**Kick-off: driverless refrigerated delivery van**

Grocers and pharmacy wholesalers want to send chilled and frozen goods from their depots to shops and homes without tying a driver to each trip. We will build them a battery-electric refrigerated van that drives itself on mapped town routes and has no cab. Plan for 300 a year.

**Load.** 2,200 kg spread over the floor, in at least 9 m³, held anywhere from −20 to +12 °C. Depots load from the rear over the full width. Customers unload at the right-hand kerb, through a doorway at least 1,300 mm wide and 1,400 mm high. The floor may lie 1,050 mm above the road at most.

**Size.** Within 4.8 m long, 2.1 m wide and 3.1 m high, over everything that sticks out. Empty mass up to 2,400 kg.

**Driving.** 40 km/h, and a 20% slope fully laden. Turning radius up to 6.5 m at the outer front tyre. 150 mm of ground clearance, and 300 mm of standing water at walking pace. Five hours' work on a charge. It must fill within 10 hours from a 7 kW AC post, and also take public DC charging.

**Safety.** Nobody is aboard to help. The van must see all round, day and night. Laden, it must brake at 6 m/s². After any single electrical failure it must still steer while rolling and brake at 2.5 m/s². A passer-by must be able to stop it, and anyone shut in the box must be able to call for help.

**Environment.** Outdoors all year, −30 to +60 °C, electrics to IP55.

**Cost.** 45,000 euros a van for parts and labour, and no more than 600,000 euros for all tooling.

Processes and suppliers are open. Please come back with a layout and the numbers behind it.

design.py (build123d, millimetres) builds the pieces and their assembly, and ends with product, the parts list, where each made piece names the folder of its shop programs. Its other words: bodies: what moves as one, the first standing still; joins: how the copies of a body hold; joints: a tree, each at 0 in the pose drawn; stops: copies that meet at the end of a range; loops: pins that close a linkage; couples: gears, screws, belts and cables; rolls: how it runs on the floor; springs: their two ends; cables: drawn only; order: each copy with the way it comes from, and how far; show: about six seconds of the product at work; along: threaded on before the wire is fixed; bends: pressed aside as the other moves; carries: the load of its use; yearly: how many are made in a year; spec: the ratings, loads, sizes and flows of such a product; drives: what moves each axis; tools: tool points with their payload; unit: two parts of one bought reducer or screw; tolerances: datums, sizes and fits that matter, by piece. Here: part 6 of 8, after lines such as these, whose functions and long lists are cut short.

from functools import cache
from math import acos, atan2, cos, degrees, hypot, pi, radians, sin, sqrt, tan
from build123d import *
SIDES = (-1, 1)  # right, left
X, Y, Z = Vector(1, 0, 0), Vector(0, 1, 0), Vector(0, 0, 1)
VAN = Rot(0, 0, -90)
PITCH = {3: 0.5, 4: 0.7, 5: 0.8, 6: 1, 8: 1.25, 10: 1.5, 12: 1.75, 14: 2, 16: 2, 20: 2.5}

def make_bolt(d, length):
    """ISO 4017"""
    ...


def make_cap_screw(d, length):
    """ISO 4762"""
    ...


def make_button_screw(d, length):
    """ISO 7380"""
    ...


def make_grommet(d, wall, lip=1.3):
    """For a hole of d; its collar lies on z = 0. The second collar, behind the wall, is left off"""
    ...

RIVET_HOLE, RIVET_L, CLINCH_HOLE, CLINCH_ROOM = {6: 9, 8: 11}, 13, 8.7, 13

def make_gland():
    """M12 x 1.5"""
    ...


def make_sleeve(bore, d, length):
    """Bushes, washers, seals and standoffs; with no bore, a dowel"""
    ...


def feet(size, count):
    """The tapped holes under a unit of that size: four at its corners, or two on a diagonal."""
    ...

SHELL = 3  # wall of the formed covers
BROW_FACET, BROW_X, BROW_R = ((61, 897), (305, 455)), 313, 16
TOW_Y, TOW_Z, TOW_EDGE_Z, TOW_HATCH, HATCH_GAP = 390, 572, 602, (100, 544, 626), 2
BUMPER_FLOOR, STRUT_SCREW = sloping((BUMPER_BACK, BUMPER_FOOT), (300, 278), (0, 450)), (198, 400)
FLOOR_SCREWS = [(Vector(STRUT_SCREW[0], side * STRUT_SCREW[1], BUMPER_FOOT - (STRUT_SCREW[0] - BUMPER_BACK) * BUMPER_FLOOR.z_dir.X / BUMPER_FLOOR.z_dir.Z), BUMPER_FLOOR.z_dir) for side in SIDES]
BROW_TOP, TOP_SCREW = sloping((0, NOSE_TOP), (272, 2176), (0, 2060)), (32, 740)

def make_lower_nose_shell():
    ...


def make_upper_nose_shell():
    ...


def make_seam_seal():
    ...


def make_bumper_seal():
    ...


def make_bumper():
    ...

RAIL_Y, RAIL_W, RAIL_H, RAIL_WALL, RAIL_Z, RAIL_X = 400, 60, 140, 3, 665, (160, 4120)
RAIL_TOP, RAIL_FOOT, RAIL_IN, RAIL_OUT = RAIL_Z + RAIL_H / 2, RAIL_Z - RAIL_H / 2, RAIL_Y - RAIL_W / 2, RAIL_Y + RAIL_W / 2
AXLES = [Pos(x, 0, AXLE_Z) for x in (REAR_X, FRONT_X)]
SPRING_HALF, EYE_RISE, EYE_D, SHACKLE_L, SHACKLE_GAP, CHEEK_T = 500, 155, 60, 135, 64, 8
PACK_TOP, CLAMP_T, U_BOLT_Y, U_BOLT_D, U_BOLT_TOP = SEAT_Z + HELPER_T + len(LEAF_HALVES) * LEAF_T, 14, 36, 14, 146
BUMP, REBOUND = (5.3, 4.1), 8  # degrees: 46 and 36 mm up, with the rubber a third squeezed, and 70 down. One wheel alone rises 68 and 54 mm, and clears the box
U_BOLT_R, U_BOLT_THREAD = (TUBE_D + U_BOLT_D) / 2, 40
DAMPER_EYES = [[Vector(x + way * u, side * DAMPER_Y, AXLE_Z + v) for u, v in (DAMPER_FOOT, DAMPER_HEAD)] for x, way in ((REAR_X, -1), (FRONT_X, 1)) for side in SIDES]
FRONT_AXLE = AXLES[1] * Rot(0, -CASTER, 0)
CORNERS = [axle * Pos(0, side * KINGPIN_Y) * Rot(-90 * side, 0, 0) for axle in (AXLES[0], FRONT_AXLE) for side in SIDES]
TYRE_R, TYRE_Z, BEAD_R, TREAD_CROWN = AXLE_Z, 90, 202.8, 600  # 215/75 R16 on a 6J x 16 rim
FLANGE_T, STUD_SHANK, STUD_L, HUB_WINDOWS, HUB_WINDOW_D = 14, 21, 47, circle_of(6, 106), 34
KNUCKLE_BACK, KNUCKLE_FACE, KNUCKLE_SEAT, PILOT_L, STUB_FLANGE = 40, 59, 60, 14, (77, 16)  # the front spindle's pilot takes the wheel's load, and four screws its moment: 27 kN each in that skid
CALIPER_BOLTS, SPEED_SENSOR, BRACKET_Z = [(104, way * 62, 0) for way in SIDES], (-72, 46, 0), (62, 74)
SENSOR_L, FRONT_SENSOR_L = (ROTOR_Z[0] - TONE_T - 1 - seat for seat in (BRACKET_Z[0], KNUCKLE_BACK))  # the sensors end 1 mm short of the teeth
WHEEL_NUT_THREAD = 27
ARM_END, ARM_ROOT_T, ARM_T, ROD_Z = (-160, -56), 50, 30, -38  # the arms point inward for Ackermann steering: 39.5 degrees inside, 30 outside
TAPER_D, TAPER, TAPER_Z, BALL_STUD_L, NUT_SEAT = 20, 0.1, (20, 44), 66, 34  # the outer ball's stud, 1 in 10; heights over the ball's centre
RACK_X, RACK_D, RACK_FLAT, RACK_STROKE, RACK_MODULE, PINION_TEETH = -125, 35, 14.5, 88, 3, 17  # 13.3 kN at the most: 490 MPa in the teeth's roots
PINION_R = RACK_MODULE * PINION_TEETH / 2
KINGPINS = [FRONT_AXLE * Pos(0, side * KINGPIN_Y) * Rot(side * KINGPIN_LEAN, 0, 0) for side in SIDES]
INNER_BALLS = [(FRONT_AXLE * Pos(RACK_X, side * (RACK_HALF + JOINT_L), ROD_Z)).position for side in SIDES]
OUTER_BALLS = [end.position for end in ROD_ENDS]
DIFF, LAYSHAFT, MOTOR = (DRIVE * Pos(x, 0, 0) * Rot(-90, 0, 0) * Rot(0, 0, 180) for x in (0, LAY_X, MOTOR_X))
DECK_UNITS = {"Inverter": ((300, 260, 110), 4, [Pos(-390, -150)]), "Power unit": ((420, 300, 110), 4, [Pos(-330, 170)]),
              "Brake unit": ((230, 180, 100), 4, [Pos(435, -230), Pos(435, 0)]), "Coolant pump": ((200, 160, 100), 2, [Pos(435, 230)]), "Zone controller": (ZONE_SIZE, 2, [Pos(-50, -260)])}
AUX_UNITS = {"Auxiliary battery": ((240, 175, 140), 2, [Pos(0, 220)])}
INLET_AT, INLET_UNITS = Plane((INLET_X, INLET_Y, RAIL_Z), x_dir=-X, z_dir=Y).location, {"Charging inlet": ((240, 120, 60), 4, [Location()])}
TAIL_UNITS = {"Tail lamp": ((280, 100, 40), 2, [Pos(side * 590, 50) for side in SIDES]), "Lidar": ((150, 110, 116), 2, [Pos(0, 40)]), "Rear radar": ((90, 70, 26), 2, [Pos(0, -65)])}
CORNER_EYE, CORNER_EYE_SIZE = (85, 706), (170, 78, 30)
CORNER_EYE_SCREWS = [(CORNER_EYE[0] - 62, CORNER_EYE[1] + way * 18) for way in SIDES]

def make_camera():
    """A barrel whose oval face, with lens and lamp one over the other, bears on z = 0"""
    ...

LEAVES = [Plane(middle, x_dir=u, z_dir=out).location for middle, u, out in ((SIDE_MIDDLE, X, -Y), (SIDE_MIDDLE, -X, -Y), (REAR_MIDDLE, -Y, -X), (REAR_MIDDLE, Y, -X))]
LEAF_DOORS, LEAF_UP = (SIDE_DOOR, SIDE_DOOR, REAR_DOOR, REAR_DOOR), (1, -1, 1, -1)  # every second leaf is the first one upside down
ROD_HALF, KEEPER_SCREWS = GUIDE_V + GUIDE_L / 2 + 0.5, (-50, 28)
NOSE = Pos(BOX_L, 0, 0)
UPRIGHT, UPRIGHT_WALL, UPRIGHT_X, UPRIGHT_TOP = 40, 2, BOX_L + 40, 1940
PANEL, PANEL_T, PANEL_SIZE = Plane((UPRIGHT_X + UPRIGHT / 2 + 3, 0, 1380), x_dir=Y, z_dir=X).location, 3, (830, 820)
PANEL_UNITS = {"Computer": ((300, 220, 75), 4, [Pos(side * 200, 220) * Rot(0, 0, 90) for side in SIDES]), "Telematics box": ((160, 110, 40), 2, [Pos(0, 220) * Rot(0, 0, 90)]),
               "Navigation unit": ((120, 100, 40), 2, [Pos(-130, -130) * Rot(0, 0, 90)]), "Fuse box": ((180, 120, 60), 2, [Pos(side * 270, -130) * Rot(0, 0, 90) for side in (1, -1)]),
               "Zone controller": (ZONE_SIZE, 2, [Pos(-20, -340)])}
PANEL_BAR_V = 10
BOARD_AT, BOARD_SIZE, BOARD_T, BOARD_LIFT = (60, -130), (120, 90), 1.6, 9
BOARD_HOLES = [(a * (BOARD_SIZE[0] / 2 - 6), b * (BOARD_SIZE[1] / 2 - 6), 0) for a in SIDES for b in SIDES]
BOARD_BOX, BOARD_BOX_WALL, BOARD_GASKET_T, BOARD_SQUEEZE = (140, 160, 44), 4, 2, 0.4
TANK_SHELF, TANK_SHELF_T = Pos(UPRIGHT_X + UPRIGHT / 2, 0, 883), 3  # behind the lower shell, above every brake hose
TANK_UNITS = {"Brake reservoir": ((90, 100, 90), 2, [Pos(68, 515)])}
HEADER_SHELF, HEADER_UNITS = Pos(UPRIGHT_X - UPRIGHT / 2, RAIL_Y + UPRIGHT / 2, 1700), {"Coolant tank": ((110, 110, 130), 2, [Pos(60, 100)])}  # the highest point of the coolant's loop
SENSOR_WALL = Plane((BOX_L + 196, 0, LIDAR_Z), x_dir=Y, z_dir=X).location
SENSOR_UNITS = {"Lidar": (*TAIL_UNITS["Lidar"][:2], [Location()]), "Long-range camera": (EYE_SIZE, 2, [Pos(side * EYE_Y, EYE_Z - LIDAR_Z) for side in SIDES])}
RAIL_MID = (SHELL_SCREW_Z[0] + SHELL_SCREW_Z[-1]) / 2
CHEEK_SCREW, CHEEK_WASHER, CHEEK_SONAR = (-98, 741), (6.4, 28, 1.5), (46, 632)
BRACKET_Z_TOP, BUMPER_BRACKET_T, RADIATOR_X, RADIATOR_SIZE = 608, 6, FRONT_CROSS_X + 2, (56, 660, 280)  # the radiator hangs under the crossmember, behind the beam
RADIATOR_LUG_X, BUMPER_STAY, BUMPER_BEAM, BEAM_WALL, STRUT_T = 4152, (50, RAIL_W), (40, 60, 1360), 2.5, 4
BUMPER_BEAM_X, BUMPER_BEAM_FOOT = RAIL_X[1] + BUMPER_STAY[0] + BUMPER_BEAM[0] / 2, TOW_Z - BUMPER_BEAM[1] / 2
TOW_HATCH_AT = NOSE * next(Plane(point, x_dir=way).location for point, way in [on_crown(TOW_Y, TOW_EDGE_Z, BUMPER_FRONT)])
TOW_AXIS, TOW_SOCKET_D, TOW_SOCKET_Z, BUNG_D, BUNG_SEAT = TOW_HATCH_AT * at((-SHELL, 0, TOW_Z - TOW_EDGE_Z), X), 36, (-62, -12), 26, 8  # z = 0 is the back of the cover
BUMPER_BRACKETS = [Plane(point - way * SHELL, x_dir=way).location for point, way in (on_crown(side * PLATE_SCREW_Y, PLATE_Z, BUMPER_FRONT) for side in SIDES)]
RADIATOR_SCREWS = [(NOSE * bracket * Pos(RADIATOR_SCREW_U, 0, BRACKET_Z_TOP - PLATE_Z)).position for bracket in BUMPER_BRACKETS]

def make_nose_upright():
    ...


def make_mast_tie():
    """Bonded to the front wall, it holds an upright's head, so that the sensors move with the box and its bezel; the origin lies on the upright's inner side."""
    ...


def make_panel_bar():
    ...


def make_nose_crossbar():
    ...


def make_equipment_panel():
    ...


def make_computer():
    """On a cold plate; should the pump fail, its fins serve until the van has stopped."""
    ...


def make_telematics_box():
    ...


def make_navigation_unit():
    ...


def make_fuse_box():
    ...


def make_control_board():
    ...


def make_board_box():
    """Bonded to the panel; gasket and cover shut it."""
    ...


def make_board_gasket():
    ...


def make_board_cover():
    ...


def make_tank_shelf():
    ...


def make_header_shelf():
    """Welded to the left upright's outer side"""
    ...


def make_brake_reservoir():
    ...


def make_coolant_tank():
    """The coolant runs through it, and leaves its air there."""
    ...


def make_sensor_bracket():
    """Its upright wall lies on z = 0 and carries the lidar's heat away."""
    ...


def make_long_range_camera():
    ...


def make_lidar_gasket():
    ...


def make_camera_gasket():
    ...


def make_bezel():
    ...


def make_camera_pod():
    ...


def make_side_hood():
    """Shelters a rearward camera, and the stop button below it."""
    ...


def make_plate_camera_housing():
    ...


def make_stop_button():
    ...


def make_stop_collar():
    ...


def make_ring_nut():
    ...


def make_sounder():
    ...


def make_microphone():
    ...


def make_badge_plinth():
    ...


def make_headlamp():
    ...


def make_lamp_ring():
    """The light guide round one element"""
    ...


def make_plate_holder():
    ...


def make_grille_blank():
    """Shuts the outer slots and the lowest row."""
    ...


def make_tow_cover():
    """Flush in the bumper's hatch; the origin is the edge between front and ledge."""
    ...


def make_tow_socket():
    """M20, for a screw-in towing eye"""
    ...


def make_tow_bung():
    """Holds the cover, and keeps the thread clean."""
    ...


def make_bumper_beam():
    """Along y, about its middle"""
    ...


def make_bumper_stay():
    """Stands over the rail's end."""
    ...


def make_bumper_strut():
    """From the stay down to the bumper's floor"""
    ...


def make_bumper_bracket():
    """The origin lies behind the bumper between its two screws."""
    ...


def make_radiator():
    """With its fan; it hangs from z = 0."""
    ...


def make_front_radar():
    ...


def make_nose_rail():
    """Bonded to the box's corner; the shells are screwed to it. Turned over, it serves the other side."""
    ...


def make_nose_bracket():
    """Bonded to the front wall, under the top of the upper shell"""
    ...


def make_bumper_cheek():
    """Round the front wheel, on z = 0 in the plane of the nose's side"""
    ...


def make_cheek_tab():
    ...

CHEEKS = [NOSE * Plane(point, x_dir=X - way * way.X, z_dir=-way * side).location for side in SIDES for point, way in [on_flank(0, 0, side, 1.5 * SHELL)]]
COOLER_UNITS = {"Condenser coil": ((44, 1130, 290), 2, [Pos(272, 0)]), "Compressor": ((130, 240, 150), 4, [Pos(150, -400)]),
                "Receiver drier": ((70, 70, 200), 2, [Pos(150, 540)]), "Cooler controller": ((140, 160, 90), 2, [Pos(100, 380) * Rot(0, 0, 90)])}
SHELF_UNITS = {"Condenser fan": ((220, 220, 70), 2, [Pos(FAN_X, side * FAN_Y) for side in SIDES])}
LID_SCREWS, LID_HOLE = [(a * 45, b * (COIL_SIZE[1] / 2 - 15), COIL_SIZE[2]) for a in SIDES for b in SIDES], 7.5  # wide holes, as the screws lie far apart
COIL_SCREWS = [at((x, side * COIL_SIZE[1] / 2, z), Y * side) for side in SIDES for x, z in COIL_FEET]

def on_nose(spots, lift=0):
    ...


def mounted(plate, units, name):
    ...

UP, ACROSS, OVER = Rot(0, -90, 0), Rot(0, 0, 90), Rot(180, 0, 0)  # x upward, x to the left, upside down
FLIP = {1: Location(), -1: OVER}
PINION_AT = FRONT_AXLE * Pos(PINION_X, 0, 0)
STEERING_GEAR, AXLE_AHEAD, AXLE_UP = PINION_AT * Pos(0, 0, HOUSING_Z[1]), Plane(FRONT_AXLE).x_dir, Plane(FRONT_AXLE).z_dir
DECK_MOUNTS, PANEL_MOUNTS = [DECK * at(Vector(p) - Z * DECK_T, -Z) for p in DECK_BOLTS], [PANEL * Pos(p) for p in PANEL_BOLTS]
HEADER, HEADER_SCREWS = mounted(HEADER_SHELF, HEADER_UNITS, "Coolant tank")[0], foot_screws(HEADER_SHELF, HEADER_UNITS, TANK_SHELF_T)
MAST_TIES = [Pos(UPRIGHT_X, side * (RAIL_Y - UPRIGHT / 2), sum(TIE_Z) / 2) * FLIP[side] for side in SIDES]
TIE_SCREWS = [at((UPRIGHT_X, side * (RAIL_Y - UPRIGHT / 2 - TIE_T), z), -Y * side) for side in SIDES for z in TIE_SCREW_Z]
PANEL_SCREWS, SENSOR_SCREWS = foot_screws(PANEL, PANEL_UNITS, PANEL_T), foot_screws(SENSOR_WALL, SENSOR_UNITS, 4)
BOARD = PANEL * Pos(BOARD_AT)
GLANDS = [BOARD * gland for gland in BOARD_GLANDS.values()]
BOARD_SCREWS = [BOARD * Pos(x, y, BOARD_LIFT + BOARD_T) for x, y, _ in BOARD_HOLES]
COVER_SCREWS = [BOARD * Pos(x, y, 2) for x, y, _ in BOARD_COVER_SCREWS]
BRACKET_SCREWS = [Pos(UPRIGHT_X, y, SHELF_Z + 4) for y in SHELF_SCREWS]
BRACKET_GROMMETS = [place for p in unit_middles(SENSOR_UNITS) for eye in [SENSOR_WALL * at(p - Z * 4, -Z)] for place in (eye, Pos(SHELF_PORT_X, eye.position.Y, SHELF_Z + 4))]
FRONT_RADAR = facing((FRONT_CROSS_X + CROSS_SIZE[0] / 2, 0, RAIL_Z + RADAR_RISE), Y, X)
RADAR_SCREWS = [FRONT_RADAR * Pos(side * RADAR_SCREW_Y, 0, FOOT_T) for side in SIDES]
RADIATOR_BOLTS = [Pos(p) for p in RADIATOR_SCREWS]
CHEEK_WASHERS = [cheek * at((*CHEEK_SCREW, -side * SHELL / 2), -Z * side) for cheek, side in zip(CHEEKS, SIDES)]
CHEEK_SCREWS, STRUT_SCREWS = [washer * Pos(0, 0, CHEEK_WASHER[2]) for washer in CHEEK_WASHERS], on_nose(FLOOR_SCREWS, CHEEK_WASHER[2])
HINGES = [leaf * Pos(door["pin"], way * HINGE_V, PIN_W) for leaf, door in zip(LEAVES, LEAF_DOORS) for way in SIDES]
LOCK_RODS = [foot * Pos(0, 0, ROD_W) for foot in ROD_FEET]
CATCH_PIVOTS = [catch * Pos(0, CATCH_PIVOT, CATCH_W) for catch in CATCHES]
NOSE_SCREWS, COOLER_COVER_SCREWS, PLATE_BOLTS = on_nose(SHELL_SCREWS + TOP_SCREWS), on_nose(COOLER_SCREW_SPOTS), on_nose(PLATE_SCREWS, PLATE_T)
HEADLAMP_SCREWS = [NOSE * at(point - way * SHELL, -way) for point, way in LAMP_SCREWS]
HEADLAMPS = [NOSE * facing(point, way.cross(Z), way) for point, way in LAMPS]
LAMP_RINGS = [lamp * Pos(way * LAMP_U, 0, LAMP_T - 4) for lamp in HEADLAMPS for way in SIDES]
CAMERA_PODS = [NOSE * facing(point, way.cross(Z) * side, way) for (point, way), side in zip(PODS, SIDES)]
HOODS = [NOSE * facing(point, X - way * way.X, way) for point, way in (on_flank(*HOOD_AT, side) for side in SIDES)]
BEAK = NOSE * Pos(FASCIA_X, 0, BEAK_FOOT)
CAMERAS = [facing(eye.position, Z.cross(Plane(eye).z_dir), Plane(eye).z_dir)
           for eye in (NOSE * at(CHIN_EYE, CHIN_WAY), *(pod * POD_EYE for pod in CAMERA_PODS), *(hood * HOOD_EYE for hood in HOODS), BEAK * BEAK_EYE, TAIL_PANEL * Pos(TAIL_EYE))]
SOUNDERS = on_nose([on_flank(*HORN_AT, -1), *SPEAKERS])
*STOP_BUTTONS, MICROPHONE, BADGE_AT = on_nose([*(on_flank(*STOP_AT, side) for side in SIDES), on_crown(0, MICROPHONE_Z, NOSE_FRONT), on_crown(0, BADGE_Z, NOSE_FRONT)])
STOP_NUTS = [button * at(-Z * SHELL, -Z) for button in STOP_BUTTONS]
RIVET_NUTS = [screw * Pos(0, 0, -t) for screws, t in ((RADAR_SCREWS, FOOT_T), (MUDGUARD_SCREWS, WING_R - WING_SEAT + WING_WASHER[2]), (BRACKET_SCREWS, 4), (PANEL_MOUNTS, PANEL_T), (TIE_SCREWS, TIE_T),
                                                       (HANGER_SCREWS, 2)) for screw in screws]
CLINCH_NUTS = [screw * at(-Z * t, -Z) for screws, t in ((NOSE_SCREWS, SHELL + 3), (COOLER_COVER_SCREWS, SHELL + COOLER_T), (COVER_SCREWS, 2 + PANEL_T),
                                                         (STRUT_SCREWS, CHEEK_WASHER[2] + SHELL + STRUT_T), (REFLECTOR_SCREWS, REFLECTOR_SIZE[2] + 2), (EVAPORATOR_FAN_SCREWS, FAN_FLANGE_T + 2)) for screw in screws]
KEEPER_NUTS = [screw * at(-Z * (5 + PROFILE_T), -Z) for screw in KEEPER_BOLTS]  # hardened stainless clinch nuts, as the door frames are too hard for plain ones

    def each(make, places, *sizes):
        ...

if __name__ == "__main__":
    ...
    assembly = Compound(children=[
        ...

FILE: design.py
        *each(make_nose_upright, [Pos(UPRIGHT_X, side * RAIL_Y, RAIL_TOP) * UP for side in SIDES]),  # Nose upright
        VAN * Pos(UPRIGHT_X, 0, UPRIGHT_TOP + UPRIGHT / 2) * ACROSS * make_nose_crossbar(),  # Nose crossbar-1
        VAN * PANEL * make_equipment_panel(),  # Equipment panel-1
        VAN * PANEL * Pos(0, PANEL_BAR_V, -PANEL_T - UPRIGHT / 2) * make_panel_bar(),  # Panel bar-1
        *each(make_button_screw, PANEL_MOUNTS, 6, 16),  # Panel mounting screw, thread lock

        *each(make_computer, mounted(PANEL, PANEL_UNITS, "Computer")),  # Computer
        *each(make_telematics_box, mounted(PANEL, PANEL_UNITS, "Telematics box")),  # Telematics box
        *each(make_navigation_unit, mounted(PANEL, PANEL_UNITS, "Navigation unit")),  # Navigation unit
        *each(make_fuse_box, mounted(PANEL, PANEL_UNITS, "Fuse box")),  # Fuse box
        *each(make_button_screw, PANEL_SCREWS, 6, 12),  # Panel screw, thread lock
        *each(make_sleeve, [BOARD * Pos(x, y, -PANEL_T) for x, y, _ in BOARD_HOLES], 3, 4.2, PANEL_T + BOARD_LIFT),  # Standoff
        VAN * BOARD * Pos(0, 0, BOARD_LIFT) * make_control_board(),  # Control board-1
        *each(make_cap_screw, BOARD_SCREWS, 3, 6),  # Board screw, thread lock
        VAN * BOARD * make_board_box(),  # Board box-1
        *each(make_gland, GLANDS),  # Board gland
        VAN * BOARD * Pos(0, 0, BOARD_BOX[2]) * make_board_gasket(),  # Board gasket-1
        VAN * BOARD * make_board_cover(),  # Board cover-1
        *each(make_button_screw, COVER_SCREWS, 6, 10),  # Board cover screw, thread lock
        VAN * TANK_SHELF * make_tank_shelf(),  # Tank shelf-1
        *each(make_brake_reservoir, mounted(TANK_SHELF, TANK_UNITS, "Brake reservoir")),  # Brake reservoir
        VAN * HEADER_SHELF * make_header_shelf(),  # Header shelf-1
        VAN * HEADER * make_coolant_tank(),  # Coolant tank-1
        *each(make_mast_tie, MAST_TIES),  # Mast tie
        *each(make_button_screw, TIE_SCREWS, 6, 16),  # Mast tie screw, thread lock
        VAN * SENSOR_WALL * make_sensor_bracket(),  # Sensor bracket-1
        *each(make_button_screw, BRACKET_SCREWS, 6, 16),  # Sensor bracket screw, thread lock
        *each(make_grommet, BRACKET_GROMMETS, 20, 4),  # Bracket grommet
        *each(make_long_range_camera, mounted(SENSOR_WALL, SENSOR_UNITS, "Long-range camera")),  # Long-range camera
        *each(make_camera_gasket, mounted(SENSOR_WALL, SENSOR_UNITS, "Long-range camera")),  # Camera gasket
        VAN * SENSOR_WALL * make_lidar_gasket(),  # Lidar gasket-1
        *each(make_button_screw, SENSOR_SCREWS, 6, 12),  # Sensor screw, thread lock
        VAN * FRONT_RADAR * make_front_radar(),  # Front radar-1
        *each(make_button_screw, RADAR_SCREWS, 6, 16),  # Radar screw, thread lock
        *each(make_bumper_stay, [Pos(RAIL_X[1] + BUMPER_STAY[0] / 2, side * RAIL_Y, BUMPER_BEAM_FOOT) * UP for side in SIDES]),  # Bumper stay
        VAN * Pos(BUMPER_BEAM_X, 0, TOW_Z) * make_bumper_beam(),  # Bumper beam-1
        VAN * TOW_AXIS * make_tow_socket(),  # Tow socket-1
        *each(make_bumper_strut, [NOSE * Pos(0, side * STRUT_SCREW[1]) for side in SIDES]),  # Bumper strut
        *each(make_button_screw, STRUT_SCREWS, 6, 16),  # Strut screw, nylon patch lock
        *each(make_bumper_bracket, [NOSE * place for place in BUMPER_BRACKETS]),  # Bumper bracket
        VAN * Pos(RADIATOR_X, 0, BRACKET_Z_TOP - BUMPER_BRACKET_T) * make_radiator(),  # Radiator-1
        *each(make_bolt, RADIATOR_BOLTS, 8, 16),  # Radiator bolt, thread lock
        *each(make_nose_rail, [NOSE * Pos(0, 0, RAIL_MID) * FLIP[side] for side in SIDES]),  # Nose rail
        *each(make_nose_bracket, [NOSE * Pos(0, side * TOP_SCREW[1]) for side in SIDES]),  # Nose bracket
        VAN * NOSE * make_lower_nose_shell(),  # Lower nose shell-1
        VAN * NOSE * make_upper_nose_shell(),  # Upper nose shell-1
        VAN * NOSE * make_seam_seal(),  # Seam seal-1
        VAN * NOSE * make_bumper_seal(),  # Bumper seal-1
        *each(make_button_screw, NOSE_SCREWS, 6, 12),  # Nose screw, nylon patch lock
        VAN * NOSE * Pos(BROW_X, 0, 0) * make_bezel(),  # Sensor bezel-1
        *each(make_camera_pod, CAMERA_PODS),  # Camera pod
        *each(make_side_hood, HOODS),  # Side hood
        VAN * BEAK * make_plate_camera_housing(),  # Plate camera housing-1
        *each(make_camera, CAMERAS),  # Camera
        *each(make_stop_button, STOP_BUTTONS),  # Emergency stop button
        *each(make_ring_nut, STOP_NUTS),  # Stop button nut
        *each(make_stop_collar, STOP_BUTTONS),  # Stop button collar
        *each(make_sounder, SOUNDERS),  # Speaker
        VAN * MICROPHONE * make_microphone(),  # Microphone-1
        VAN * BADGE_AT * make_badge_plinth(),  # Badge plinth-1
        VAN * NOSE * make_bumper(),  # Bumper-1
        *each(make_bumper_cheek, CHEEKS),  # Bumper cheek
        *each(make_cheek_tab, [cheek * Pos(*CHEEK_SCREW, side * (SHELL / 2 + 3)) for cheek, side in zip(CHEEKS, SIDES)]),  # Cheek tab
        *each(make_sleeve, CHEEK_WASHERS + on_nose(FLOOR_SCREWS), *CHEEK_WASHER),  # Bumper washer
        *each(make_button_screw, CHEEK_SCREWS, 6, 10),  # Cheek screw, nylon patch lock
        VAN * NOSE * make_grille_blank(),  # Grille blank-1
        VAN * NOSE * make_plate_holder(),  # Plate holder-1
        *each(make_button_screw, PLATE_BOLTS, 6, 16),  # Plate screw, nylon patch lock
        VAN * TOW_HATCH_AT * make_tow_cover(),  # Tow eye cover-1
        VAN * TOW_AXIS * make_tow_bung(),  # Tow bung-1
        *each(make_headlamp, HEADLAMPS),  # Headlamp
        *each(make_lamp_ring, LAMP_RINGS),  # Headlamp ring
        *each(make_button_screw, HEADLAMP_SCREWS, 5, 12),  # Headlamp screw, nylon patch lock
    ])


# ---------------------------------------------------------------- the product
def made(material, finish, *names):
    return {name: {"folder": name.lower().replace(" ", "_").replace("-", "_"), "material": material, "finish": finish} for name in names}


def bought(what, finish=None, grams=None, material=None, **more):
    return {"bought": what, **{k: v for k, v in (("finish", finish), ("grams", grams), ("material", material)) if v}, **more}


def standard(what, *names):
    return {name: bought(what, "stainless steel" if what.startswith("ISO7380") else "zinc flake steel") for name in names}


def parked(point):
    """A point or a direction of the van, as it is parked"""
    return [round(v, 5) + 0.0 for v in Vector(point).rotate(Axis.Z, VAN.orientation.Z)]


def thread(d, points, way, depth, male=False, pitch=None):
    return [{"male": male, "d": d, "pitch": pitch or PITCH[d], "from": list(Vector(p)), "to": list(Vector(p) + way * depth)} for p in points]


def unit(units, name, what, finish, grams):
    size, count, _ = units[name]
    return {name: bought(what, finish, grams, threads=thread(6, feet(size, count), Z, 14))}


def bearing(what, grams, inner, outer):
    return {inner: bought(what, "steel", round(0.35 * grams), "bearing steel 100Cr6"), outer: bought(what, "steel", round(0.65 * grams), "bearing steel 100Cr6")}


def some(name, *numbers):
    return [f"{name}-{k}" for k in numbers]


def batch(name, size, k=0):
    """The k-th run of that many copies"""
    return some(name, *range(k * size + 1, (k + 1) * size + 1))


def put(way, travel, *copies):
    return [{"put": [c for entry in copies for c in ([entry] if isinstance(entry, str) else entry)], "from": parked(way), "travel": travel}]


def bring(copies, *path):
    return [{"put": copies, "path": [parked(move) for move in path]}]


def one_by_one(way, travel, *copies):
    return [step for c in put(way, travel, *copies)[0]["put"] for step in put(way, travel, c)]


def drive(name, places, size=None, k=0, travel=40, numbers=None):
    """Each copy comes along its own z axis; those with one way share a step."""
    steps = {}
    for number in numbers or range(k * (size or 0) + 1, (k + 1) * (size or len(places)) + 1):
        steps.setdefault(tuple(round(v, 4) + 0.0 for v in Plane(places[number - 1]).z_dir), []).append(f"{name}-{number}")
    return [step for way, copies in steps.items() for step in put(way, travel, copies)]


def group(name, steps, way, travel):
    return [{"group": name, "steps": steps}, *put(way, travel, "@" + name)]


def join(how, copy, *others):
    return [[copy, other, how] for entry in others for other in ([entry] if isinstance(entry, str) else entry)]


def pairs(how, these, those):
    return [[a, b, how] for a, b in zip(these, those)]


def hinge(name, on, moves, point, axis, **more):
    return {"name": name, "type": "hinge", "on": on, "moves": moves, "at": parked(point), "axis": parked(axis), **more}


def slide(name, on, moves, point, axis, travel):
    return hinge(name, on, moves, point, axis, type="slide", range=travel)


BLACK, GREY, DARK, STAINLESS = "#141414 paint", "#5c5e60 paint", "#232426 plastic", "stainless steel"
S355, S304, FOAM, PLASTIC = "structural steel S355", "stainless steel 304", "foam", "ASA"
DIFFERENTIAL, TIE_ROD = "bevel planetary differential gearbox, 4000 N m", "tie rod with an inner ball joint M14, an outer one on a 1:10 taper stud M16, boot, bellows and clips"
TRACTION_MOTOR, DAMPER = "permanent-magnet motor 350 V, 100 N m rated, 260 N m and 60 kW peak, water jacket, thermistor", "telescopic damper, 180 stroke, with sleeved rubber bushes"
STEERING_MOTOR, HEADLAMP = "dual-wound steering motor 12 V 1200 W with 30:1 worm gearbox, absolute encoder and two CAN controllers, 340 N m", "twin LED headlamp 12 V 30 W"
PIECES = {
    **made(S355, BLACK, "Rail", "Crossmember", "Front crossmember", "Tail beam", "Spring hanger", "Shackle sleeve", "Crush tube", "Shackle", "Spring seat", "Spring pad", "Spring clamp", "Damper pin", "Upper damper pin", "Damper lug",
           "Caliper bracket", "Axle beam", "Rack bracket", "Axle flange", "Axle tube", "Hub cap", "Rear stop pad", "Front stop pad", "Battery pad", "Battery rib", "Flange plate", "Deck pad", "Body mount", "Runner", "Bearer", "Cheek tab",
           "Bumper beam", "Bumper stay", "Tow socket"),
    **made("mild steel S235", BLACK, "Inlet bracket", "Inlet gusset", "Mudguard stay", "Flap strip", "Battery tray", "Battery back wall", "Battery front wall", "Nose upright",
           "Nose crossbar", "Panel bar", "Bumper bracket", "Bumper strut", "Battery shelf", "Tank shelf", "Header shelf", "Guard brace"),
    **made("mild steel S235", "zinc steel", "Tone ring"),
    **made("mild steel S235", GREY, "Guard hanger", "Hanger sleeve", "Guard bar", "Guard end", "Sonar plate", "Tail cheek", "Tail hanger", "Tail panel", "Corner plate"),
    **made("mild steel S235", "#444648 paint", "Guard web"),
    **made(S355, "#d2d3d5 paint", "Wheel disc"),
    **made("alloy steel 42CrMo4", "blackened steel", "U-bolt", "Rack"),
    **made("alloy steel 42CrMo4", "steel", "Half shaft"),
    **made(S355, "steel", "Rotor spacer"),
    **made("phosphor bronze", "bronze", "Rack bush"),
    **made("case-hardening steel 16MnCr5", "steel", "Kingpin", "Steering pinion", "Ring gear", "Layshaft", "Layshaft gear", "Rotor shaft"),
    **made("alloy steel 42CrMo4", BLACK, "Spindle", "Front spindle", "Drive flange"),
    **made("ductile iron", BLACK, "Hub"),
    **made("cast steel", BLACK, "Axle eye", "Knuckle", "Left knuckle"),
    **made("aluminium A356", BLACK, "Right gear case", "Left gear case"),
    **made("aluminium 6061-T6", BLACK, "Motor cover"),
    **made("aluminium 6061-T6", "aluminium", "Rack housing", "Side leaf backing", "Rear leaf backing", "Board box", "Drain spigot"),
    **made("aluminium 5052-H32", "aluminium", "Battery lid", "Power deck", "Tread plate", "Cooler base", "Cooler gusset", "Cooler rib", "Fan shelf", "Evaporator housing", "Evaporator side", "Evaporator lid", "Equipment panel",
           "Board cover", "Sensor bracket", "Mast tie", "Nose rail", "Nose bracket"),
    **made("aluminium 6063-T6", "anodised aluminium", "Side top rail", "End top rail", "Front corner profile", "Bottom rail", "Corner cap", "Rear visor", "Drip rail"),
    **made(S304, STAINLESS, "Rear corner post", "Side jamb", "Side door head", "Side door sill", "Rear door head", "Rear door sill", "Rear holdback plate", "Side holdback plate", "Side hinge base",
           "Rear hinge ear", "Side hinge strap", "Rear hinge strap", "Lock rod", "Lock cam", "Lock lever", "Lever bracket", "Rod guide", "Cam keeper", "Catch base", "Catch latch", "Door tab"),
    **made(PLASTIC, "#f4f5f6 plastic", "Floor skin", "Front skin", "Front lining", "Left skin", "Right skin", "Left lining", "Right lining", "Ceiling", "Roof skin", "Front leaf skin", "Back leaf skin",
           "Rear leaf skin", "Side leaf liner", "Rear leaf liner", "Lower nose shell", "Upper nose shell", "Cooler cover", "Cooler badge", "Roof fairing", "Camera pod", "Side hood",
           "Stop button collar", "Side reveal", "Side soffit", "Rear soffit", "Lintel facing", "Side floor edge", "End floor edge"),
    **made(PLASTIC, "#5c5e60 plastic", "Bumper", "Bumper cheek", "Grille blank", "Tow eye cover"),
    **made(PLASTIC, "#37393b plastic", "Sensor bezel", "Plate holder", "Plate camera housing", "Badge plinth", "Sonar boss"),
    **made("PP", DARK, "Mudguard"),
    **made("PC V0", DARK, "Lid insulator"),
    **made("rubber EPDM", "black rubber", "Mud flap", "Board gasket"),
    **made(FOAM, "#e6dcb4 plastic", "Floor core", "Rear floor core", "Left wall core", "Right wall core", "Corner core", "Front wall core", "Right front core", "Front wall strip", "Roof core", "Side leaf core", "Rear leaf core"),
    **made("pine", "pine", "Floor joist", "Floor sill", "Wall post", "Side lintel", "Rear lintel", "Lower cooler beam", "Upper cooler beam"),
    **made("plywood", "plywood", "Floor deck"),
    **made("FR4", "green", "Control board"),
    "Spring bolt": bought("hexagon bolt ISO 4014 M16 x 110, class 10.9", "zinc flake steel", material="bolt steel 23MnB4", threads=thread(16, [(0, 0, -110)], Z, 38, True)),
    **{f"{door} hinge pin": bought(f"hexagon bolt ISO 4014 M10 x {length}, A2", STAINLESS, material=S304, threads=thread(10, [(0, 0, -length)], Z, 26, True)) for door, length in (("Side", 100), ("Rear", 110))},
    **standard("ISO7040 M16", "Spring nut", "Damper nut", "Ball joint nut"), **standard("ISO7040 M14", "U-bolt nut"), **standard("ISO4762 M10x40", "Brake disc screw, thread lock"), **standard("CLINCH M6", "Clinch nut"),
    **{name: bought(f"knurled rivet nut M{d}", "zinc steel", material="mild steel S235", threads=thread(d, [(0, 0, -4)], -Z, RIVET_L - 4)) for name, d in (("Rivet nut", 6), ("Bump stop nut", 8))},
    "Keeper nut": bought("hardened stainless clinch nut M6, for stainless sheet up to 90 HRB", STAINLESS, material="stainless steel 420", threads=thread(6, [(0, 0, -0.9)], Z, 4.9)),
    "Earth stud": bought("weld stud M8 with cable lugs and lock nut", STAINLESS, material=S304),
    "Hub cap screw, thread lock": bought("ISO4762 M10x30", "blackened steel"), **standard("ISO4762 M10x30", "Gear case screw, thread lock", "Steering motor screw, thread lock"), **standard("ISO4017 M14x25", "Caliper bolt, thread lock"),
    **standard("ISO4026 M10x16", "Kingpin set screw, thread lock"), **standard("ISO4017 M10x30", "Rack housing bolt, thread lock"),
    **standard("ISO4762 M14x35", "Spindle screw, thread lock"), **standard("ISO4762 M14x40", "Front caliper screw, thread lock"),
    **standard("ISO2338 10x24", "Case dowel"), **standard("ISO4762 M12x30", "Ring gear screw, thread lock"), **standard("ISO4017 M10x240", "Motor tie bolt, thread lock"),
    **standard("ISO4762 M12x40", "Axle flange screw, thread lock"), **standard("ISO4017 M12x25", "Battery bolt, thread lock"), **standard("ISO4017 M8x16", "Radiator bolt, thread lock"),
    **standard("ISO4017 M12x90", "Body bolt"), **standard("ISO7040 M12", "Body nut"), **standard("ISO4017 M10x110", "Cooler bolt"),
    **standard("ISO7040 M10", "Hinge nut", "Cooler nut"), **standard("ISO7380 M8x16", "Strap screw, nylon patch lock", "Shaft end screw, thread lock"), **standard("ISO7380 M5x12", "Headlamp screw, nylon patch lock", "Resolver screw, thread lock"),
    **standard("ISO7380 M6x10", "Deck mounting screw, thread lock", "Board cover screw, thread lock", "Cheek screw, nylon patch lock"),
    **standard("ISO7380 M6x12", "Deck screw, thread lock", "Inlet screw, thread lock", "Tail screw, thread lock", "Corner camera screw, thread lock", "Tab screw, nylon patch lock", "Cooler unit screw, thread lock", "Fan screw, thread lock", "Evaporator screw, thread lock", "Panel screw, thread lock", "Sensor screw, thread lock",
               "Keeper screw, thread lock", "Holdback screw, thread lock", "Cooler cover screw, nylon patch lock", "Nose screw, nylon patch lock", "Shelf screw, thread lock", "Reflector screw, nylon patch lock",
               "Lever screw, nylon patch lock"),
    **standard("ISO7380 M6x16", "Mudguard screw, thread lock", "Flap screw, thread lock", "Guide screw, nylon patch lock", "Catch screw, nylon patch lock", "Socket screw, nylon patch lock", "Plate screw, nylon patch lock", "Radar screw, thread lock", "Panel mounting screw, thread lock", "Sensor bracket screw, thread lock",
               "Hanger screw, thread lock", "Strut screw, nylon patch lock", "Mast tie screw, thread lock"),
    "Board gland": bought("GLAND M12", DARK), "Mudguard washer": bought("penny washer 6.4 x 18 x 1.6", "stainless steel", material=S304), "Bumper washer": bought("penny washer 6.4 x 28 x 1.5", "#5c5e60 paint", material=S304),
    **standard("STANDOFF M3x12", "Standoff"), **standard("ISO4762 M3x6", "Board screw, thread lock"),
    "Wheel stud": bought("knurled wheel stud M20 x 1.5, class 10.9", "zinc steel", material="bolt steel 23MnB4", threads=thread(20, [(0, 0, FLANGE_T)], Z, STUD_L - FLANGE_T, True, 1.5)),
    "Wheel nut": bought("capped wheel nut M20 x 1.5 with captive washer 42", "zinc steel", material="bolt steel 23MnB4", threads=thread(20, [(0, 0, 0)], Z, WHEEL_NUT_THREAD, pitch=1.5)),
    "Stop button nut": bought("ring nut M22 x 1", DARK, material="PA6", threads=thread(22, [(0, 0, 0)], Z, 7, pitch=1)),
    "Catch pivot, thread lock": bought("shoulder screw 10 x 4, M8, nickel-plated brass", "nickel", material="brass C360", threads=thread(8, [(0, 0, 0)], -Z, 13, True)),
    "Leaf spring": bought("two-stage leaf spring, three leaves 55 x 7 and a helper 55 x 22 tapered to 14, 1000 between bushed eyes", BLACK, 16400, "spring steel"),
    "Bump stop": bought("rubber bump stop 48 x 33 with M8 stud", "black rubber", 90, "rubber NR", threads=thread(8, [(0, 0, 0)], Z, 15, True)),
    "Shackle bush": bought("rubber bush 16 x 30 x 64 with steel sleeves", "black rubber", 110, "mild steel S235"),
    "Damper body": bought(DAMPER, BLACK, 1420), "Damper rod": bought(DAMPER, "chrome", 520), "Damper bush": bought(DAMPER, "black rubber", 80),
    "Damper washer": bought("heavy washer 17 x 44 x 4", "zinc flake steel", material="steel C45"),
    "Tyre": bought("tyre 215/75 R16C", "#262626 rubber", 14500, "rubber NR"),
    "Tyre valve": bought("snap-in high-pressure tyre valve TR600HP", "black rubber", 8, "rubber EPDM"),
    "Wheel rim": bought("rolled rim band 6J x 16", "#d2d3d5 paint", material="mild steel S235"),
    "Brake disc": bought("vented brake disc 280 x 22", "cast iron", material="cast iron"),
    "Hub seal": bought("shaft seal 68 x 90 x 10", "black rubber", 45, "rubber NBR"), "Shaft seal": bought("shaft seal 35 x 62 x 7", "black rubber", 20, "rubber NBR"),
    **bearing("tapered roller bearing 32011, 55 x 90 x 23", 560, "Inner hub bearing cone", "Inner hub bearing cup"),
    **bearing("tapered roller bearing 32010, 50 x 80 x 20", 370, "Outer hub bearing cone", "Outer hub bearing cup"),
    **bearing("tapered roller bearing 32011, 55 x 90 x 23", 560, "Differential bearing cone", "Differential bearing cup"),
    **bearing("cylindrical roller bearing NJ307, 35 x 80 x 21", 490, "Layshaft bearing inner", "Layshaft bearing outer"),
    **bearing("ball bearing 6307, 35 x 80 x 21", 460, "Shaft bearing inner", "Shaft bearing outer"),
    **bearing("sealed ball bearing 6206, 30 x 62 x 16", 200, "Motor bearing inner", "Motor bearing outer"),
    **bearing("cylindrical roller bearing NUP205, 25 x 52 x 15", 150, "Pinion bearing inner", "Pinion bearing outer"),
    "Spindle nut": bought("lock nut KM10", "steel", 140, "steel C45", threads=thread(50, [(0, 0, 0)], Z, 11, pitch=1.5)),
    "Tab washer": bought("tab washer MB10", "steel", material="steel DC01"), "Core plug": bought("core plug DIN 443, 40", "blackened steel", material="steel DC01"),
    "Front brake caliper": bought("hydraulic brake caliper with pads, 3400 N m", "#55575a paint", 5200, threads=thread(14, [(x, y, KNUCKLE_FACE) for x, y, _ in CALIPER_BOLTS], Z, 30)),
    "Rear brake caliper": bought("hydraulic brake caliper with pads and 12 V parking brake motor, 2200 N m", "#55575a paint", 5200, threads=thread(14, [(x, y, BRACKET_Z[1]) for x, y, _ in CALIPER_BOLTS], Z, 15)),
    "Wheel speed sensor": bought("wheel speed encoder M12", DARK, 30, threads=thread(12, [(0, 0, 0)], -Z, SENSOR_L, True)),
    "Front wheel speed sensor": bought("wheel speed encoder M12, long", DARK, 40, threads=thread(12, [(0, 0, 0)], -Z, FRONT_SENSOR_L, True)),
    "Kingpin cap": bought("press-in sealing cap 30 x 5 with grease nipple DIN 71412", "zinc steel", material="mild steel S235"), "Kingpin seal": bought("lip seal ring 50 x 58 x 3.7", "black rubber", material="rubber NBR"),
    "Kingpin bush": bought("bronze bush 25 x 30 x 25 with grease grooves", "bronze", material="phosphor bronze"), "Thrust washer": bought("self-lubricating bronze thrust washer 25 x 50 x 3", "bronze", material="phosphor bronze"),
    "Differential shim": bought("bearing shim 77 x 89.5, picked from a set", "steel", material="steel C45"), "Hinge bush": bought("acetal bush 10 x 14 x 76", "black plastic", material="acetal (POM)"),
    "Pinion key": bought("parallel key DIN 6885 A 10 x 8 x 45", "steel", material="steel C45"), "Rotor key": bought("parallel key DIN 6885 A 10 x 8 x 70", "steel", material="steel C45"),
    "Layshaft key": bought("parallel key DIN 6885 A 14 x 9 x 45", "steel", material="steel C45"),
    "Steering gearmotor": bought(STEERING_MOTOR, "aluminium", 7600), "Steering gearmotor output": bought(STEERING_MOTOR, "steel", 560),
    "Rack bellows": bought(TIE_ROD, "black rubber", 120, "rubber EPDM"),
    "Tie rod": bought(TIE_ROD, BLACK, 1100), "Outer ball joint": bought(TIE_ROD, "steel", 190, threads=thread(16, [(0, 0, BALL_STUD_L)], -Z, BALL_STUD_L - TAPER_Z[1] + 2, True)),
    "Inner ball joint": bought(TIE_ROD, "steel", 200, threads=thread(14, [(0, 0, 0)], -Z, 20, True)),
    "Differential case": bought(DIFFERENTIAL, "cast iron", 8000), "Differential side gear": bought(DIFFERENTIAL, "steel", 700),
    "Oil plug": bought("magnetic oil plug M16 with sealing ring", "zinc steel", 45, threads=thread(16, [(0, 0, 0)], -Z, 12, True)),
    "Breather": bought("breather M16 with sealing ring", "brass", 50, threads=thread(16, [(0, 0, 0)], -Z, 11, True)),
    "Traction motor stator": bought(TRACTION_MOTOR, BLACK, 22000), "Traction motor rotor": bought(TRACTION_MOTOR, "steel", 14000),
    "Resolver": bought("resolver stator in its sealed cap", "aluminium", 180), "Resolver rotor": bought("resolver rotor on its hub", "steel", 100),
    "Battery module": bought("LFP battery module 44.8 V 156 Ah, 6990 Wh, with cell protection and thermistors", "#2d5c9a plastic", 43000),
    "Battery switch box": bought("battery management unit with two 250 A contactors, precharge relay and 50 ohm resistor, insulation monitor and heater relay", "#d8641c plastic", 8600),
    "Service disconnect": bought("snap-in service disconnect with 250 A fuse and interlock, sealed", "#d8641c plastic", 400, "PA6"),
    "Battery heater": bought("silicone heater mat 358 V 450 W with thermostat and thermal fuse", "#b4502a rubber", 1300, "silicone"),
    "Battery vent": bought("snap-in pressure vent with burst membrane", DARK, 15, "PA6"), "Terminal fuse block": bought("battery terminal clamp with fuses of 100, 100, 70 and 60 A", "#b01818 plastic", 600),
    **unit(DECK_UNITS, "Inverter", "traction inverter 400 V 350 A, water-cooled", "aluminium", 7500),
    **unit(DECK_UNITS, "Power unit", "fused distribution unit with two 200 A DC charging contactors, 6.6 kW charger and 14 V 2.5 kW converter, water-cooled", "aluminium", 13000),
    **unit(AUX_UNITS, "Auxiliary battery", "auxiliary battery 12 V 50 Ah", DARK, 13000),
    **unit(DECK_UNITS, "Brake unit", "electro-hydraulic brake unit 12 V 60 A for one axle, with anti-lock valves, CAN and stop input", "aluminium", 3800),
    **unit(TANK_UNITS, "Brake reservoir", "brake fluid reservoir, two chambers", "white plastic", 600),
    **unit(HEADER_UNITS, "Coolant tank", "coolant header tank with pressure cap", "white plastic", 1200),
    **unit(DECK_UNITS, "Coolant pump", "coolant pump 12 V 80 W", DARK, 1800),
    **unit(DECK_UNITS, "Zone controller", "sealed zone controller 12 V 30 A with CAN, Ethernet and camera links", DARK, 500),
    **unit(INLET_UNITS, "Charging inlet", "AC and DC charging inlets with flaps", DARK, 1800),
    **unit(TAIL_UNITS, "Tail lamp", "LED tail lamp 12 V 8 W", "#b01818 plastic", 500),
    **unit(TAIL_UNITS, "Lidar", "semi-solid-state lidar 12 V 18 W, 120 degrees", "#0c0c0e plastic", 1100),
    **unit(TAIL_UNITS, "Rear radar", "77 GHz radar 12 V 4 W", DARK, 200),
    **unit(PANEL_UNITS, "Computer", "driving computer 254 TOPS, 12 V 120 W, water-cooled", "aluminium", 4200),
    **unit(PANEL_UNITS, "Telematics box", "5G telematics box 12 V 6 W", DARK, 450),
    **unit(PANEL_UNITS, "Navigation unit", "RTK inertial navigation unit 12 V 5 W", "aluminium", 450),
    **unit(PANEL_UNITS, "Fuse box", "fuse and relay box 12 V 100 A", DARK, 900),
    **unit(SENSOR_UNITS, "Long-range camera", "long-range camera 8 MP, 3 W", "#0c0c0e plastic", 350),
    **unit(COOLER_UNITS, "Condenser coil", "brazed condenser coil 4 kW", "#101010 paint", 6500),
    **unit(SHELF_UNITS, "Condenser fan", "axial fan 12 V 100 W with guard", DARK, 1300),
    **unit(COOLER_UNITS, "Compressor", "scroll compressor 350 V 2.5 kW with driver, oil separator and pressure switches", "aluminium", 7500),
    **unit(COOLER_UNITS, "Receiver drier", "receiver-drier with sight glass", BLACK, 900),
    **unit(COOLER_UNITS, "Cooler controller", "cooler controller 12 V with fuses, thermostat, defrost timer and CAN", DARK, 900),
    "Evaporator coil": bought("evaporator coil with expansion valve, defrost solenoid, coil thermistor and terminal box", "aluminium", 9000,
                              threads=[entry for screw in COIL_SCREWS for entry in thread(6, [screw.position], -Plane(screw).z_dir, 14)] + thread(6, LID_SCREWS, -Z, 14)),
    "Air probe": bought("return-air thermistor probe", "white plastic", 30),
    "Evaporator fan": bought("flanged axial fan 12 V 100 W with guard", DARK, 1400), "Cooler washer": bought("penny washer 10.5 x 40 x 2", STAINLESS, material=S304),
    **{name: bought(f"self-adhesive closed-cell EPDM foam {what}", "black rubber", material=FOAM) for name, what in (
        ("Coil seal", "frame 1134 x 296 x 40"), ("Fan collar", "ring 204 x 220"), ("Cooler cover seal", "strip 3 x 4"), ("Cable pad", "pad 107 x 72 x 14, four holes"))},
    "Corner camera": bought("wide-angle camera in a sealed housing, 2 W", "#2c2d2f plastic", 450, threads=thread(6, [(u - CORNER_EYE[0], v - CORNER_EYE[1], 0) for u, v in CORNER_EYE_SCREWS], Z, 14)),
    "Camera": bought("barrel camera 22 mm, 2 W", "#0c0c0e plastic", 30), "Cargo camera": bought("dome camera 12 V 3 W", "white plastic", 150), "Cargo lamp": bought("LED lamp 12 V 10 W", "white plastic", 250),
    "Door sensor": bought("optical door sensor 12 V", "white plastic", 40), "Alarm button": bought("lit alarm button for cold rooms, 12 V", "#c01818 plastic", 90),
    "Ultrasonic sensor": bought("snap-in ultrasonic sensor", "#5c5e60 plastic", 15, "PA6"), "Side marker": bought("LED side marker 12 V", "#d8d8d4 plastic", 25),
    "Front radar": bought("77 GHz radar with lugs, 12 V 4 W", DARK, 200), "Antenna dome": bought("GNSS antenna in a radome", "#f4f5f6 plastic", 700),
    "Radiator": bought("radiator with 12 V 150 W fan", "#101010 paint", 5500, threads=thread(8, [(p.X - RADIATOR_X, p.Y, 0) for p in RADIATOR_SCREWS], -Z, 18)),
    "Emergency stop button": bought("emergency stop button 22 mm, two opening contacts", "#c01818 plastic", 40, threads=thread(22, [(0, 0, 0)], -Z, 18, True, 1)),
    "Speaker": bought("sealed intercom speaker 2 W", "#8a8c8e plastic", 20), "Microphone": bought("sealed microphone", "#d8d8d8 plastic", 5),
    "Headlamp": bought(HEADLAMP, "#2a2b2d plastic", 700, threads=thread(5, [(u, 0, 0) for u in (-170, 170)], Z, 10)), "Headlamp ring": bought(HEADLAMP, "#e8e8e8 plastic", 30),
    "Holdback": bought("door holdback buffer", "#8e9092 paint", 120), "Holdback socket": bought("door holdback socket", STAINLESS, 260),
    **{f"{name} grommet": bought(f"rubber grommet {size}", "black rubber", material="rubber EPDM") for name, size in (("Rail", "25 x 60"), ("Bracket", "20 x 4"), ("Cooler", "18 x 3"), ("Duct", "46 x 84, four holes"))},
    **{name: bought(what, "black rubber", material="rubber EPDM") for name, what in (
        ("Wall sleeve", "rubber wall sleeve 12 x 20 x 95"), ("Narrow wall sleeve", "rubber wall sleeve 8 x 20 x 95"), ("Drain sleeve", "rubber wall sleeve 16 x 24 x 90"), ("Port seal", "rubber cable seal 20 x 90, two holes"),
        ("Seam seal", "EPDM sealing strip 7 x 7"), ("Bumper seal", "EPDM sealing strip 7 x 8"), ("Lidar gasket", "EPDM frame gasket 164 x 122"), ("Camera gasket", "EPDM frame gasket 110 x 76"), ("Tow bung", "rubber bung 26"))},
    "Side reflector": bought("side reflector 66 x 26", "#77797b plastic", 12, "PC"), "Corner reflector": bought("self-adhesive corner reflector 48 x 28", "#a8aaac plastic", 15, "PC"),
    "Side leaf gasket": bought("EPDM door gasket with vulcanised corners, 750 x 1645", "#0e0e0e rubber", material="rubber EPDM"),
    "Rear leaf gasket": bought("EPDM door gasket with vulcanised corners, 814 x 1660", "#0e0e0e rubber", material="rubber EPDM"),
    **{f"{door} leaf seal": bought(f"EPDM lip seal with vulcanised corners, {size}", "#0e0e0e rubber", material="rubber EPDM") for door, size in (("Side", "748 x 1600"), ("Rear", "812 x 1615"))},
}
PIECES["U-bolt"]["threads"] = thread(14, [(way * U_BOLT_R, 0, U_BOLT_TOP) for way in SIDES], -Z, U_BOLT_THREAD, True)

CORNER_NAMES = ("rear right", "rear left", "front right", "front left")
LEAF_NAMES = ("front side", "back side", "right rear", "left rear")

CALIPERS = some("Rear brake caliper", 1, 2) + some("Front brake caliper", 1, 2)
SPINDLES, HUB_LIDS, KNUCKLE_COPIES = batch("Spindle", 2) + batch("Front spindle", 2), batch("Drive flange", 2) + batch("Hub cap", 2), ["Knuckle-1", "Left knuckle-1"]
STOP_PAD_COPIES = batch("Rear stop pad", 2) + batch("Front stop pad", 2)
LEAF_SKINS = ["Front leaf skin-1", "Back leaf skin-1", "Rear leaf skin-1", "Rear leaf skin-2"]
STRAPS = batch("Side hinge strap", 4) + batch("Rear hinge strap", 4)


def of_corner(k, *names):
    return [f"{name}-{k + 1}" for name in names]


def of_leaf(k, *names):
    return [f"{('Side', 'Rear')[k // 2]} leaf {name}-{k % 2 + 1}" for name in names]


def spindle_parts(k):
    fittings = ([*of_corner(k, "Caliper bracket", "Wheel speed sensor"), *batch("Caliper bolt, thread lock", 2, k)] if k < 2 else
                [*of_corner(k - 2, "Front wheel speed sensor"), *batch("Spindle screw, thread lock", 4, k - 2), *batch("Front caliper screw, thread lock", 2, k - 2)])
    return [SPINDLES[k], *of_corner(k, "Tab washer", "Spindle nut", "Inner hub bearing cone", "Outer hub bearing cone"), CALIPERS[k], *fittings]


def spring_parts(k):
    return [*of_corner(k, "Leaf spring", "Spring pad", "Spring clamp", "Damper lug", "Damper pin"), *batch("Spring seat", 2, k), *batch("U-bolt", 2, k), *batch("U-bolt nut", 4, k),
            *of_corner(2 * k, "Damper bush", "Damper washer", "Damper nut")]


BODIES = {
    "frame": ["Rail-1"],
    "rear axle": [*spring_parts(0), *spring_parts(1), *spindle_parts(0), *spindle_parts(1), "Right gear case-1", "Left gear case-1", *batch("Case dowel", 2), *batch("Gear case screw, thread lock", 12), "Breather-1",
                  *batch("Oil plug", 2), *batch("Differential shim", 2), *batch("Differential bearing cup", 2), *batch("Layshaft bearing outer", 2), "Shaft bearing outer-1", *batch("Shaft seal", 3),
                  "Traction motor stator-1", "Motor cover-1", "Motor bearing outer-1", "Resolver-1", *batch("Resolver screw, thread lock", 3),
                  *batch("Motor tie bolt, thread lock", 4), *batch("Axle flange", 2), *batch("Axle tube", 2), *batch("Axle flange screw, thread lock", 24)],
    "front axle": [*spring_parts(2), *spring_parts(3), "Axle beam-1", *batch("Axle eye", 2), *batch("Kingpin", 2), *batch("Thrust washer", 4), *batch("Kingpin seal", 4), *batch("Kingpin set screw, thread lock", 2), *batch("Rack bracket", 2),
                   "Rack housing-1", *batch("Rack housing bolt, thread lock", 4), *batch("Rack bush", 2), *batch("Rack bellows", 2), "Pinion bearing outer-1", "Steering gearmotor-1", *batch("Steering motor screw, thread lock", 2)],
    "differential": ["Differential case-1", "Ring gear-1", *batch("Ring gear screw, thread lock", 8), *batch("Differential bearing cone", 2)],
    "layshaft": ["Layshaft-1", "Layshaft gear-1", "Layshaft key-1", *batch("Layshaft bearing inner", 2)],
    "rotor": ["Rotor shaft-1", "Rotor key-1", "Rotor spacer-1", "Traction motor rotor-1", "Shaft bearing inner-1", "Motor bearing inner-1", "Resolver rotor-1", "Shaft end screw, thread lock-1"],
    "steering pinion": ["Steering pinion-1", "Pinion key-1", "Pinion bearing inner-1", "Steering gearmotor output-1"],
    "rack": ["Rack-1", *batch("Inner ball joint", 2)],
}
# Each axle swings about its springs' front eyes; the shackles' small swing, and the roll of one wheel against the other, are left out
JOINTS = [hinge(f"{name} suspension", "frame", f"{name} axle", (axle * Pos(SPRING_HALF, 0, EYE_RISE)).position, Y, range=[-REBOUND, BUMP[k]], flexes=f"Leaf spring-{2 * k + 1}")
          for k, (name, axle) in enumerate(zip(("rear", "front"), AXLES))]
JOINTS += [hinge(name, "rear axle", name, place.position, Y) for name, place in (("differential", DIFF), ("layshaft", LAYSHAFT), ("rotor", MOTOR))]
STEERING_TURN = round(degrees(RACK_STROKE / PINION_R), 1)
JOINTS += [hinge("steering", "front axle", "steering pinion", PINION_AT.position, AXLE_UP, range=[-STEERING_TURN, STEERING_TURN]),
           slide("rack", "front axle", "rack", (FRONT_AXLE * Pos(RACK_X, 0, ROD_Z)).position, Y, [-RACK_STROKE, RACK_STROKE])]
LOOPS = []
for k, side in enumerate(("right", "left")):
    BODIES[f"{side} knuckle"] = [*spindle_parts(k + 2), KNUCKLE_COPIES[k], *of_corner(k, "Outer ball joint", "Ball joint nut"), *batch("Kingpin bush", 2, k), *batch("Kingpin cap", 2, k)]
    BODIES[f"{side} tie rod"] = of_corner(k, "Tie rod")
    JOINTS += [hinge(f"{side} kingpin", "front axle", f"{side} knuckle", KINGPINS[k].position, Plane(KINGPINS[k]).z_dir, range=[[-39.5, 30.1], [-30.1, 39.5]][k]),
               hinge(f"{side} tie rod", "rack", f"{side} tie rod", INNER_BALLS[k], (OUTER_BALLS[k] - INNER_BALLS[k]).normalized(), type="ball", range=[-15, 15])]
    LOOPS.append({"between": [f"{side} tie rod", f"{side} knuckle"], "type": "ball", "at": parked(OUTER_BALLS[k])})
for k, name in enumerate(CORNER_NAMES):
    axle, (foot, head) = f"{name.split()[0]} axle", DAMPER_EYES[k]
    BODIES[f"{name} wheel"] = [*of_corner(k, "Hub", "Tyre", "Tyre valve", "Wheel rim", "Wheel disc", "Brake disc", "Tone ring", "Hub seal", "Inner hub bearing cup", "Outer hub bearing cup"), HUB_LIDS[k], *batch("Wheel stud", 6, k),
                               *batch("Wheel nut", 6, k), *batch("Hub cap screw, thread lock", 6, k), *batch("Brake disc screw, thread lock", 6, k), *of_corner(k, "Half shaft", "Core plug", "Differential side gear") * (k < 2)]
    BODIES[f"{name} damper"], BODIES[f"{name} damper rod"] = of_corner(k, "Damper body"), of_corner(k, "Damper rod")
    JOINTS += [hinge(f"{name} wheel", axle if k < 2 else f"{name.split()[1]} knuckle", f"{name} wheel", (CORNERS[k] * Pos(0, 0, TYRE_Z)).position, Y),
               hinge(f"{name} damper", axle, f"{name} damper", foot, Y),
               slide(f"{name} damper stroke", f"{name} damper", f"{name} damper rod", head, (head - foot).normalized(), [-88, 90])]
    LOOPS.append({"between": [f"{name} damper rod", "frame"], "at": parked(head), "axis": parked(Y)})
for k, name in enumerate(LEAF_NAMES):
    plane, turn = Plane(LEAVES[k]), LEAF_DOORS[k]["turn"]
    first = {f"{LEAF_NAMES[k - 1]} {joint}": angle for joint, angle in (("catch", 90), ("lock", turn), ("leaf", 90)) if k % 2}  # the leaf whose inner lip lies outside opens first
    BODIES[f"{name} leaf"] = [LEAF_SKINS[k], *of_leaf(k, "backing", "core", "liner", "gasket", "seal"), *STRAPS[2 * k:2 * k + 2], *batch("Hinge bush", 2, k), *batch("Strap screw, nylon patch lock", 6, k), *batch("Rod guide", 3, k),
                              *batch("Guide screw, nylon patch lock", 6, k), *of_corner(k, "Catch base", "Catch pivot, thread lock"), *batch("Catch screw, nylon patch lock", 2, k), *of_corner(k, "Door tab", "Tab screw, nylon patch lock") * (k < 2),
                              *[f"Holdback socket-{k}", *batch("Socket screw, nylon patch lock", 2, k - 1)] * (k > 0)]
    BODIES[f"{name} lock rod"] = [*of_corner(k, "Lock rod", "Lock lever", "Lever bracket", "Lever screw, nylon patch lock"), *batch("Lock cam", 2, k)]
    BODIES[f"{name} catch"] = of_corner(k, "Catch latch")
    JOINTS += [hinge(f"{name} leaf", "frame", f"{name} leaf", HINGES[2 * k].position, plane.y_dir, range=[0, (180, 180, 270, 270)[k]], after={**first, f"{name} catch": 90, f"{name} lock": turn}),
               hinge(f"{name} lock", f"{name} leaf", f"{name} lock rod", LOCK_RODS[k].position, -plane.y_dir, range=[0, turn], after={f"{name} catch": 90}),
               hinge(f"{name} catch", f"{name} leaf", f"{name} catch", CATCH_PIVOTS[k].position, plane.z_dir, holds_by="hand")]

RIVET_TUBES = [tube for tube, nuts in (("Front crossmember-1", 2), *((stay, 2) for stay in batch("Mudguard stay", 6)), ("Nose crossbar-1", 4), ("Nose upright-1", 3), ("Nose upright-2", 3), ("Panel bar-1", 2),
                                      ("Nose upright-1", 2), ("Nose upright-2", 2), *((hanger, 1) for hanger in batch("Guard hanger", 4)))
               for _ in range(nuts)]
CLINCH_SHEETS = [sheet for sheet, nuts in (("Nose rail-1", 4), ("Nose rail-2", 4),
                                           ("Nose bracket-1", 1), ("Nose bracket-2", 1), ("Cooler base-1", 4), ("Equipment panel-1", 4), ("Bumper strut-1", 1), ("Bumper strut-2", 1), ("Guard web-1", 2),
                                           ("Guard web-2", 2), ("Evaporator housing-1", 4)) for _ in range(nuts)]
KEEPER_SHEETS = [f"{door} door {strip}-1" for door in ("Side", "Side", "Rear", "Rear") for strip in ("sill", "head") for _ in KEEPER_SCREWS]
# MIG welds on the steel, TIG on stainless and aluminium. Box and battery lid are bonded with elastic polyurethane, whose beads are drawn with no thickness
JOINS = [
    *(j for k in range(2) for j in join("weld", f"Rail-{k + 1}", batch("Crossmember", 5), "Front crossmember-1", "Tail beam-1", f"Nose upright-{k + 1}", batch("Battery pad", 4, k), batch("Crush tube", 3, k),
                                         batch("Spring hanger", 2, k), batch("Spring hanger", 2, k + 2), some("Shackle sleeve", k + 1, k + 3), some("Upper damper pin", k + 1, k + 3), some("Mudguard stay", k + 1, k + 3, k + 5))),
    *join("weld", "Rail-2", "Inlet bracket-1", batch("Inlet gusset", 2), "Battery shelf-1"), *join("weld", "Inlet bracket-1", batch("Inlet gusset", 2)),
    *join("weld", "Tail beam-1", batch("Tail cheek", 2), batch("Corner plate", 2), batch("Tail hanger", 2)),
    *join("weld", "Tail panel-1", batch("Tail cheek", 2), batch("Tail hanger", 2)), *(j for k in range(3) for j in join("weld", f"Crossmember-{k + 2}", batch("Deck pad", 3, k))),
    *pairs("weld", [*some("Crossmember", 2, 4), "Nose upright-1", "Front crossmember-1"], batch("Earth stud", 4)), *pairs("press", batch("Shackle sleeve", 4), batch("Shackle bush", 4)),
    *pairs("crimp", RIVET_TUBES, batch("Rivet nut", len(RIVET_NUTS))), *pairs("weld", batch("Rail", 2) * 2, STOP_PAD_COPIES), *pairs("crimp", STOP_PAD_COPIES, batch("Bump stop nut", 4)),
    *pairs("press", CLINCH_SHEETS, batch("Clinch nut", len(CLINCH_NUTS))), *pairs("press", KEEPER_SHEETS, batch("Keeper nut", len(KEEPER_NUTS))),
    *join("weld", "Front crossmember-1", batch("Bumper bracket", 2)), *join("weld", "Nose crossbar-1", batch("Nose upright", 2)), *join("weld", "Panel bar-1", batch("Nose upright", 2)),
    *pairs("weld", batch("Bumper stay", 2) * 2, batch("Rail", 2) + batch("Bumper strut", 2)), *join("weld", "Bumper beam-1", batch("Bumper stay", 2), batch("Bumper bracket", 2), "Tow socket-1"),
    *join("weld", "Nose upright-2", "Tank shelf-1", "Header shelf-1"), *join("press", "Tow bung-1", "Tow socket-1"), *join("glue", "Tow bung-1", "Tow eye cover-1"),
    *join("glue", "Board box-1", "Equipment panel-1", "Board gasket-1"), *pairs("glue", ["Lidar-1", *batch("Long-range camera", 2)], ["Lidar gasket-1", *batch("Camera gasket", 2)]),
    *join("glue", "Tail panel-1", batch("Sonar boss", 2)), *pairs("glue", batch("Corner plate", 2), batch("Corner reflector", 2)),
    *join("press", "Equipment panel-1", batch("Standoff", 4)), *join("press", "Rail-1", "Rail grommet-1"), *join("press", "Rail-2", some("Rail grommet", 2, 3, 4)),
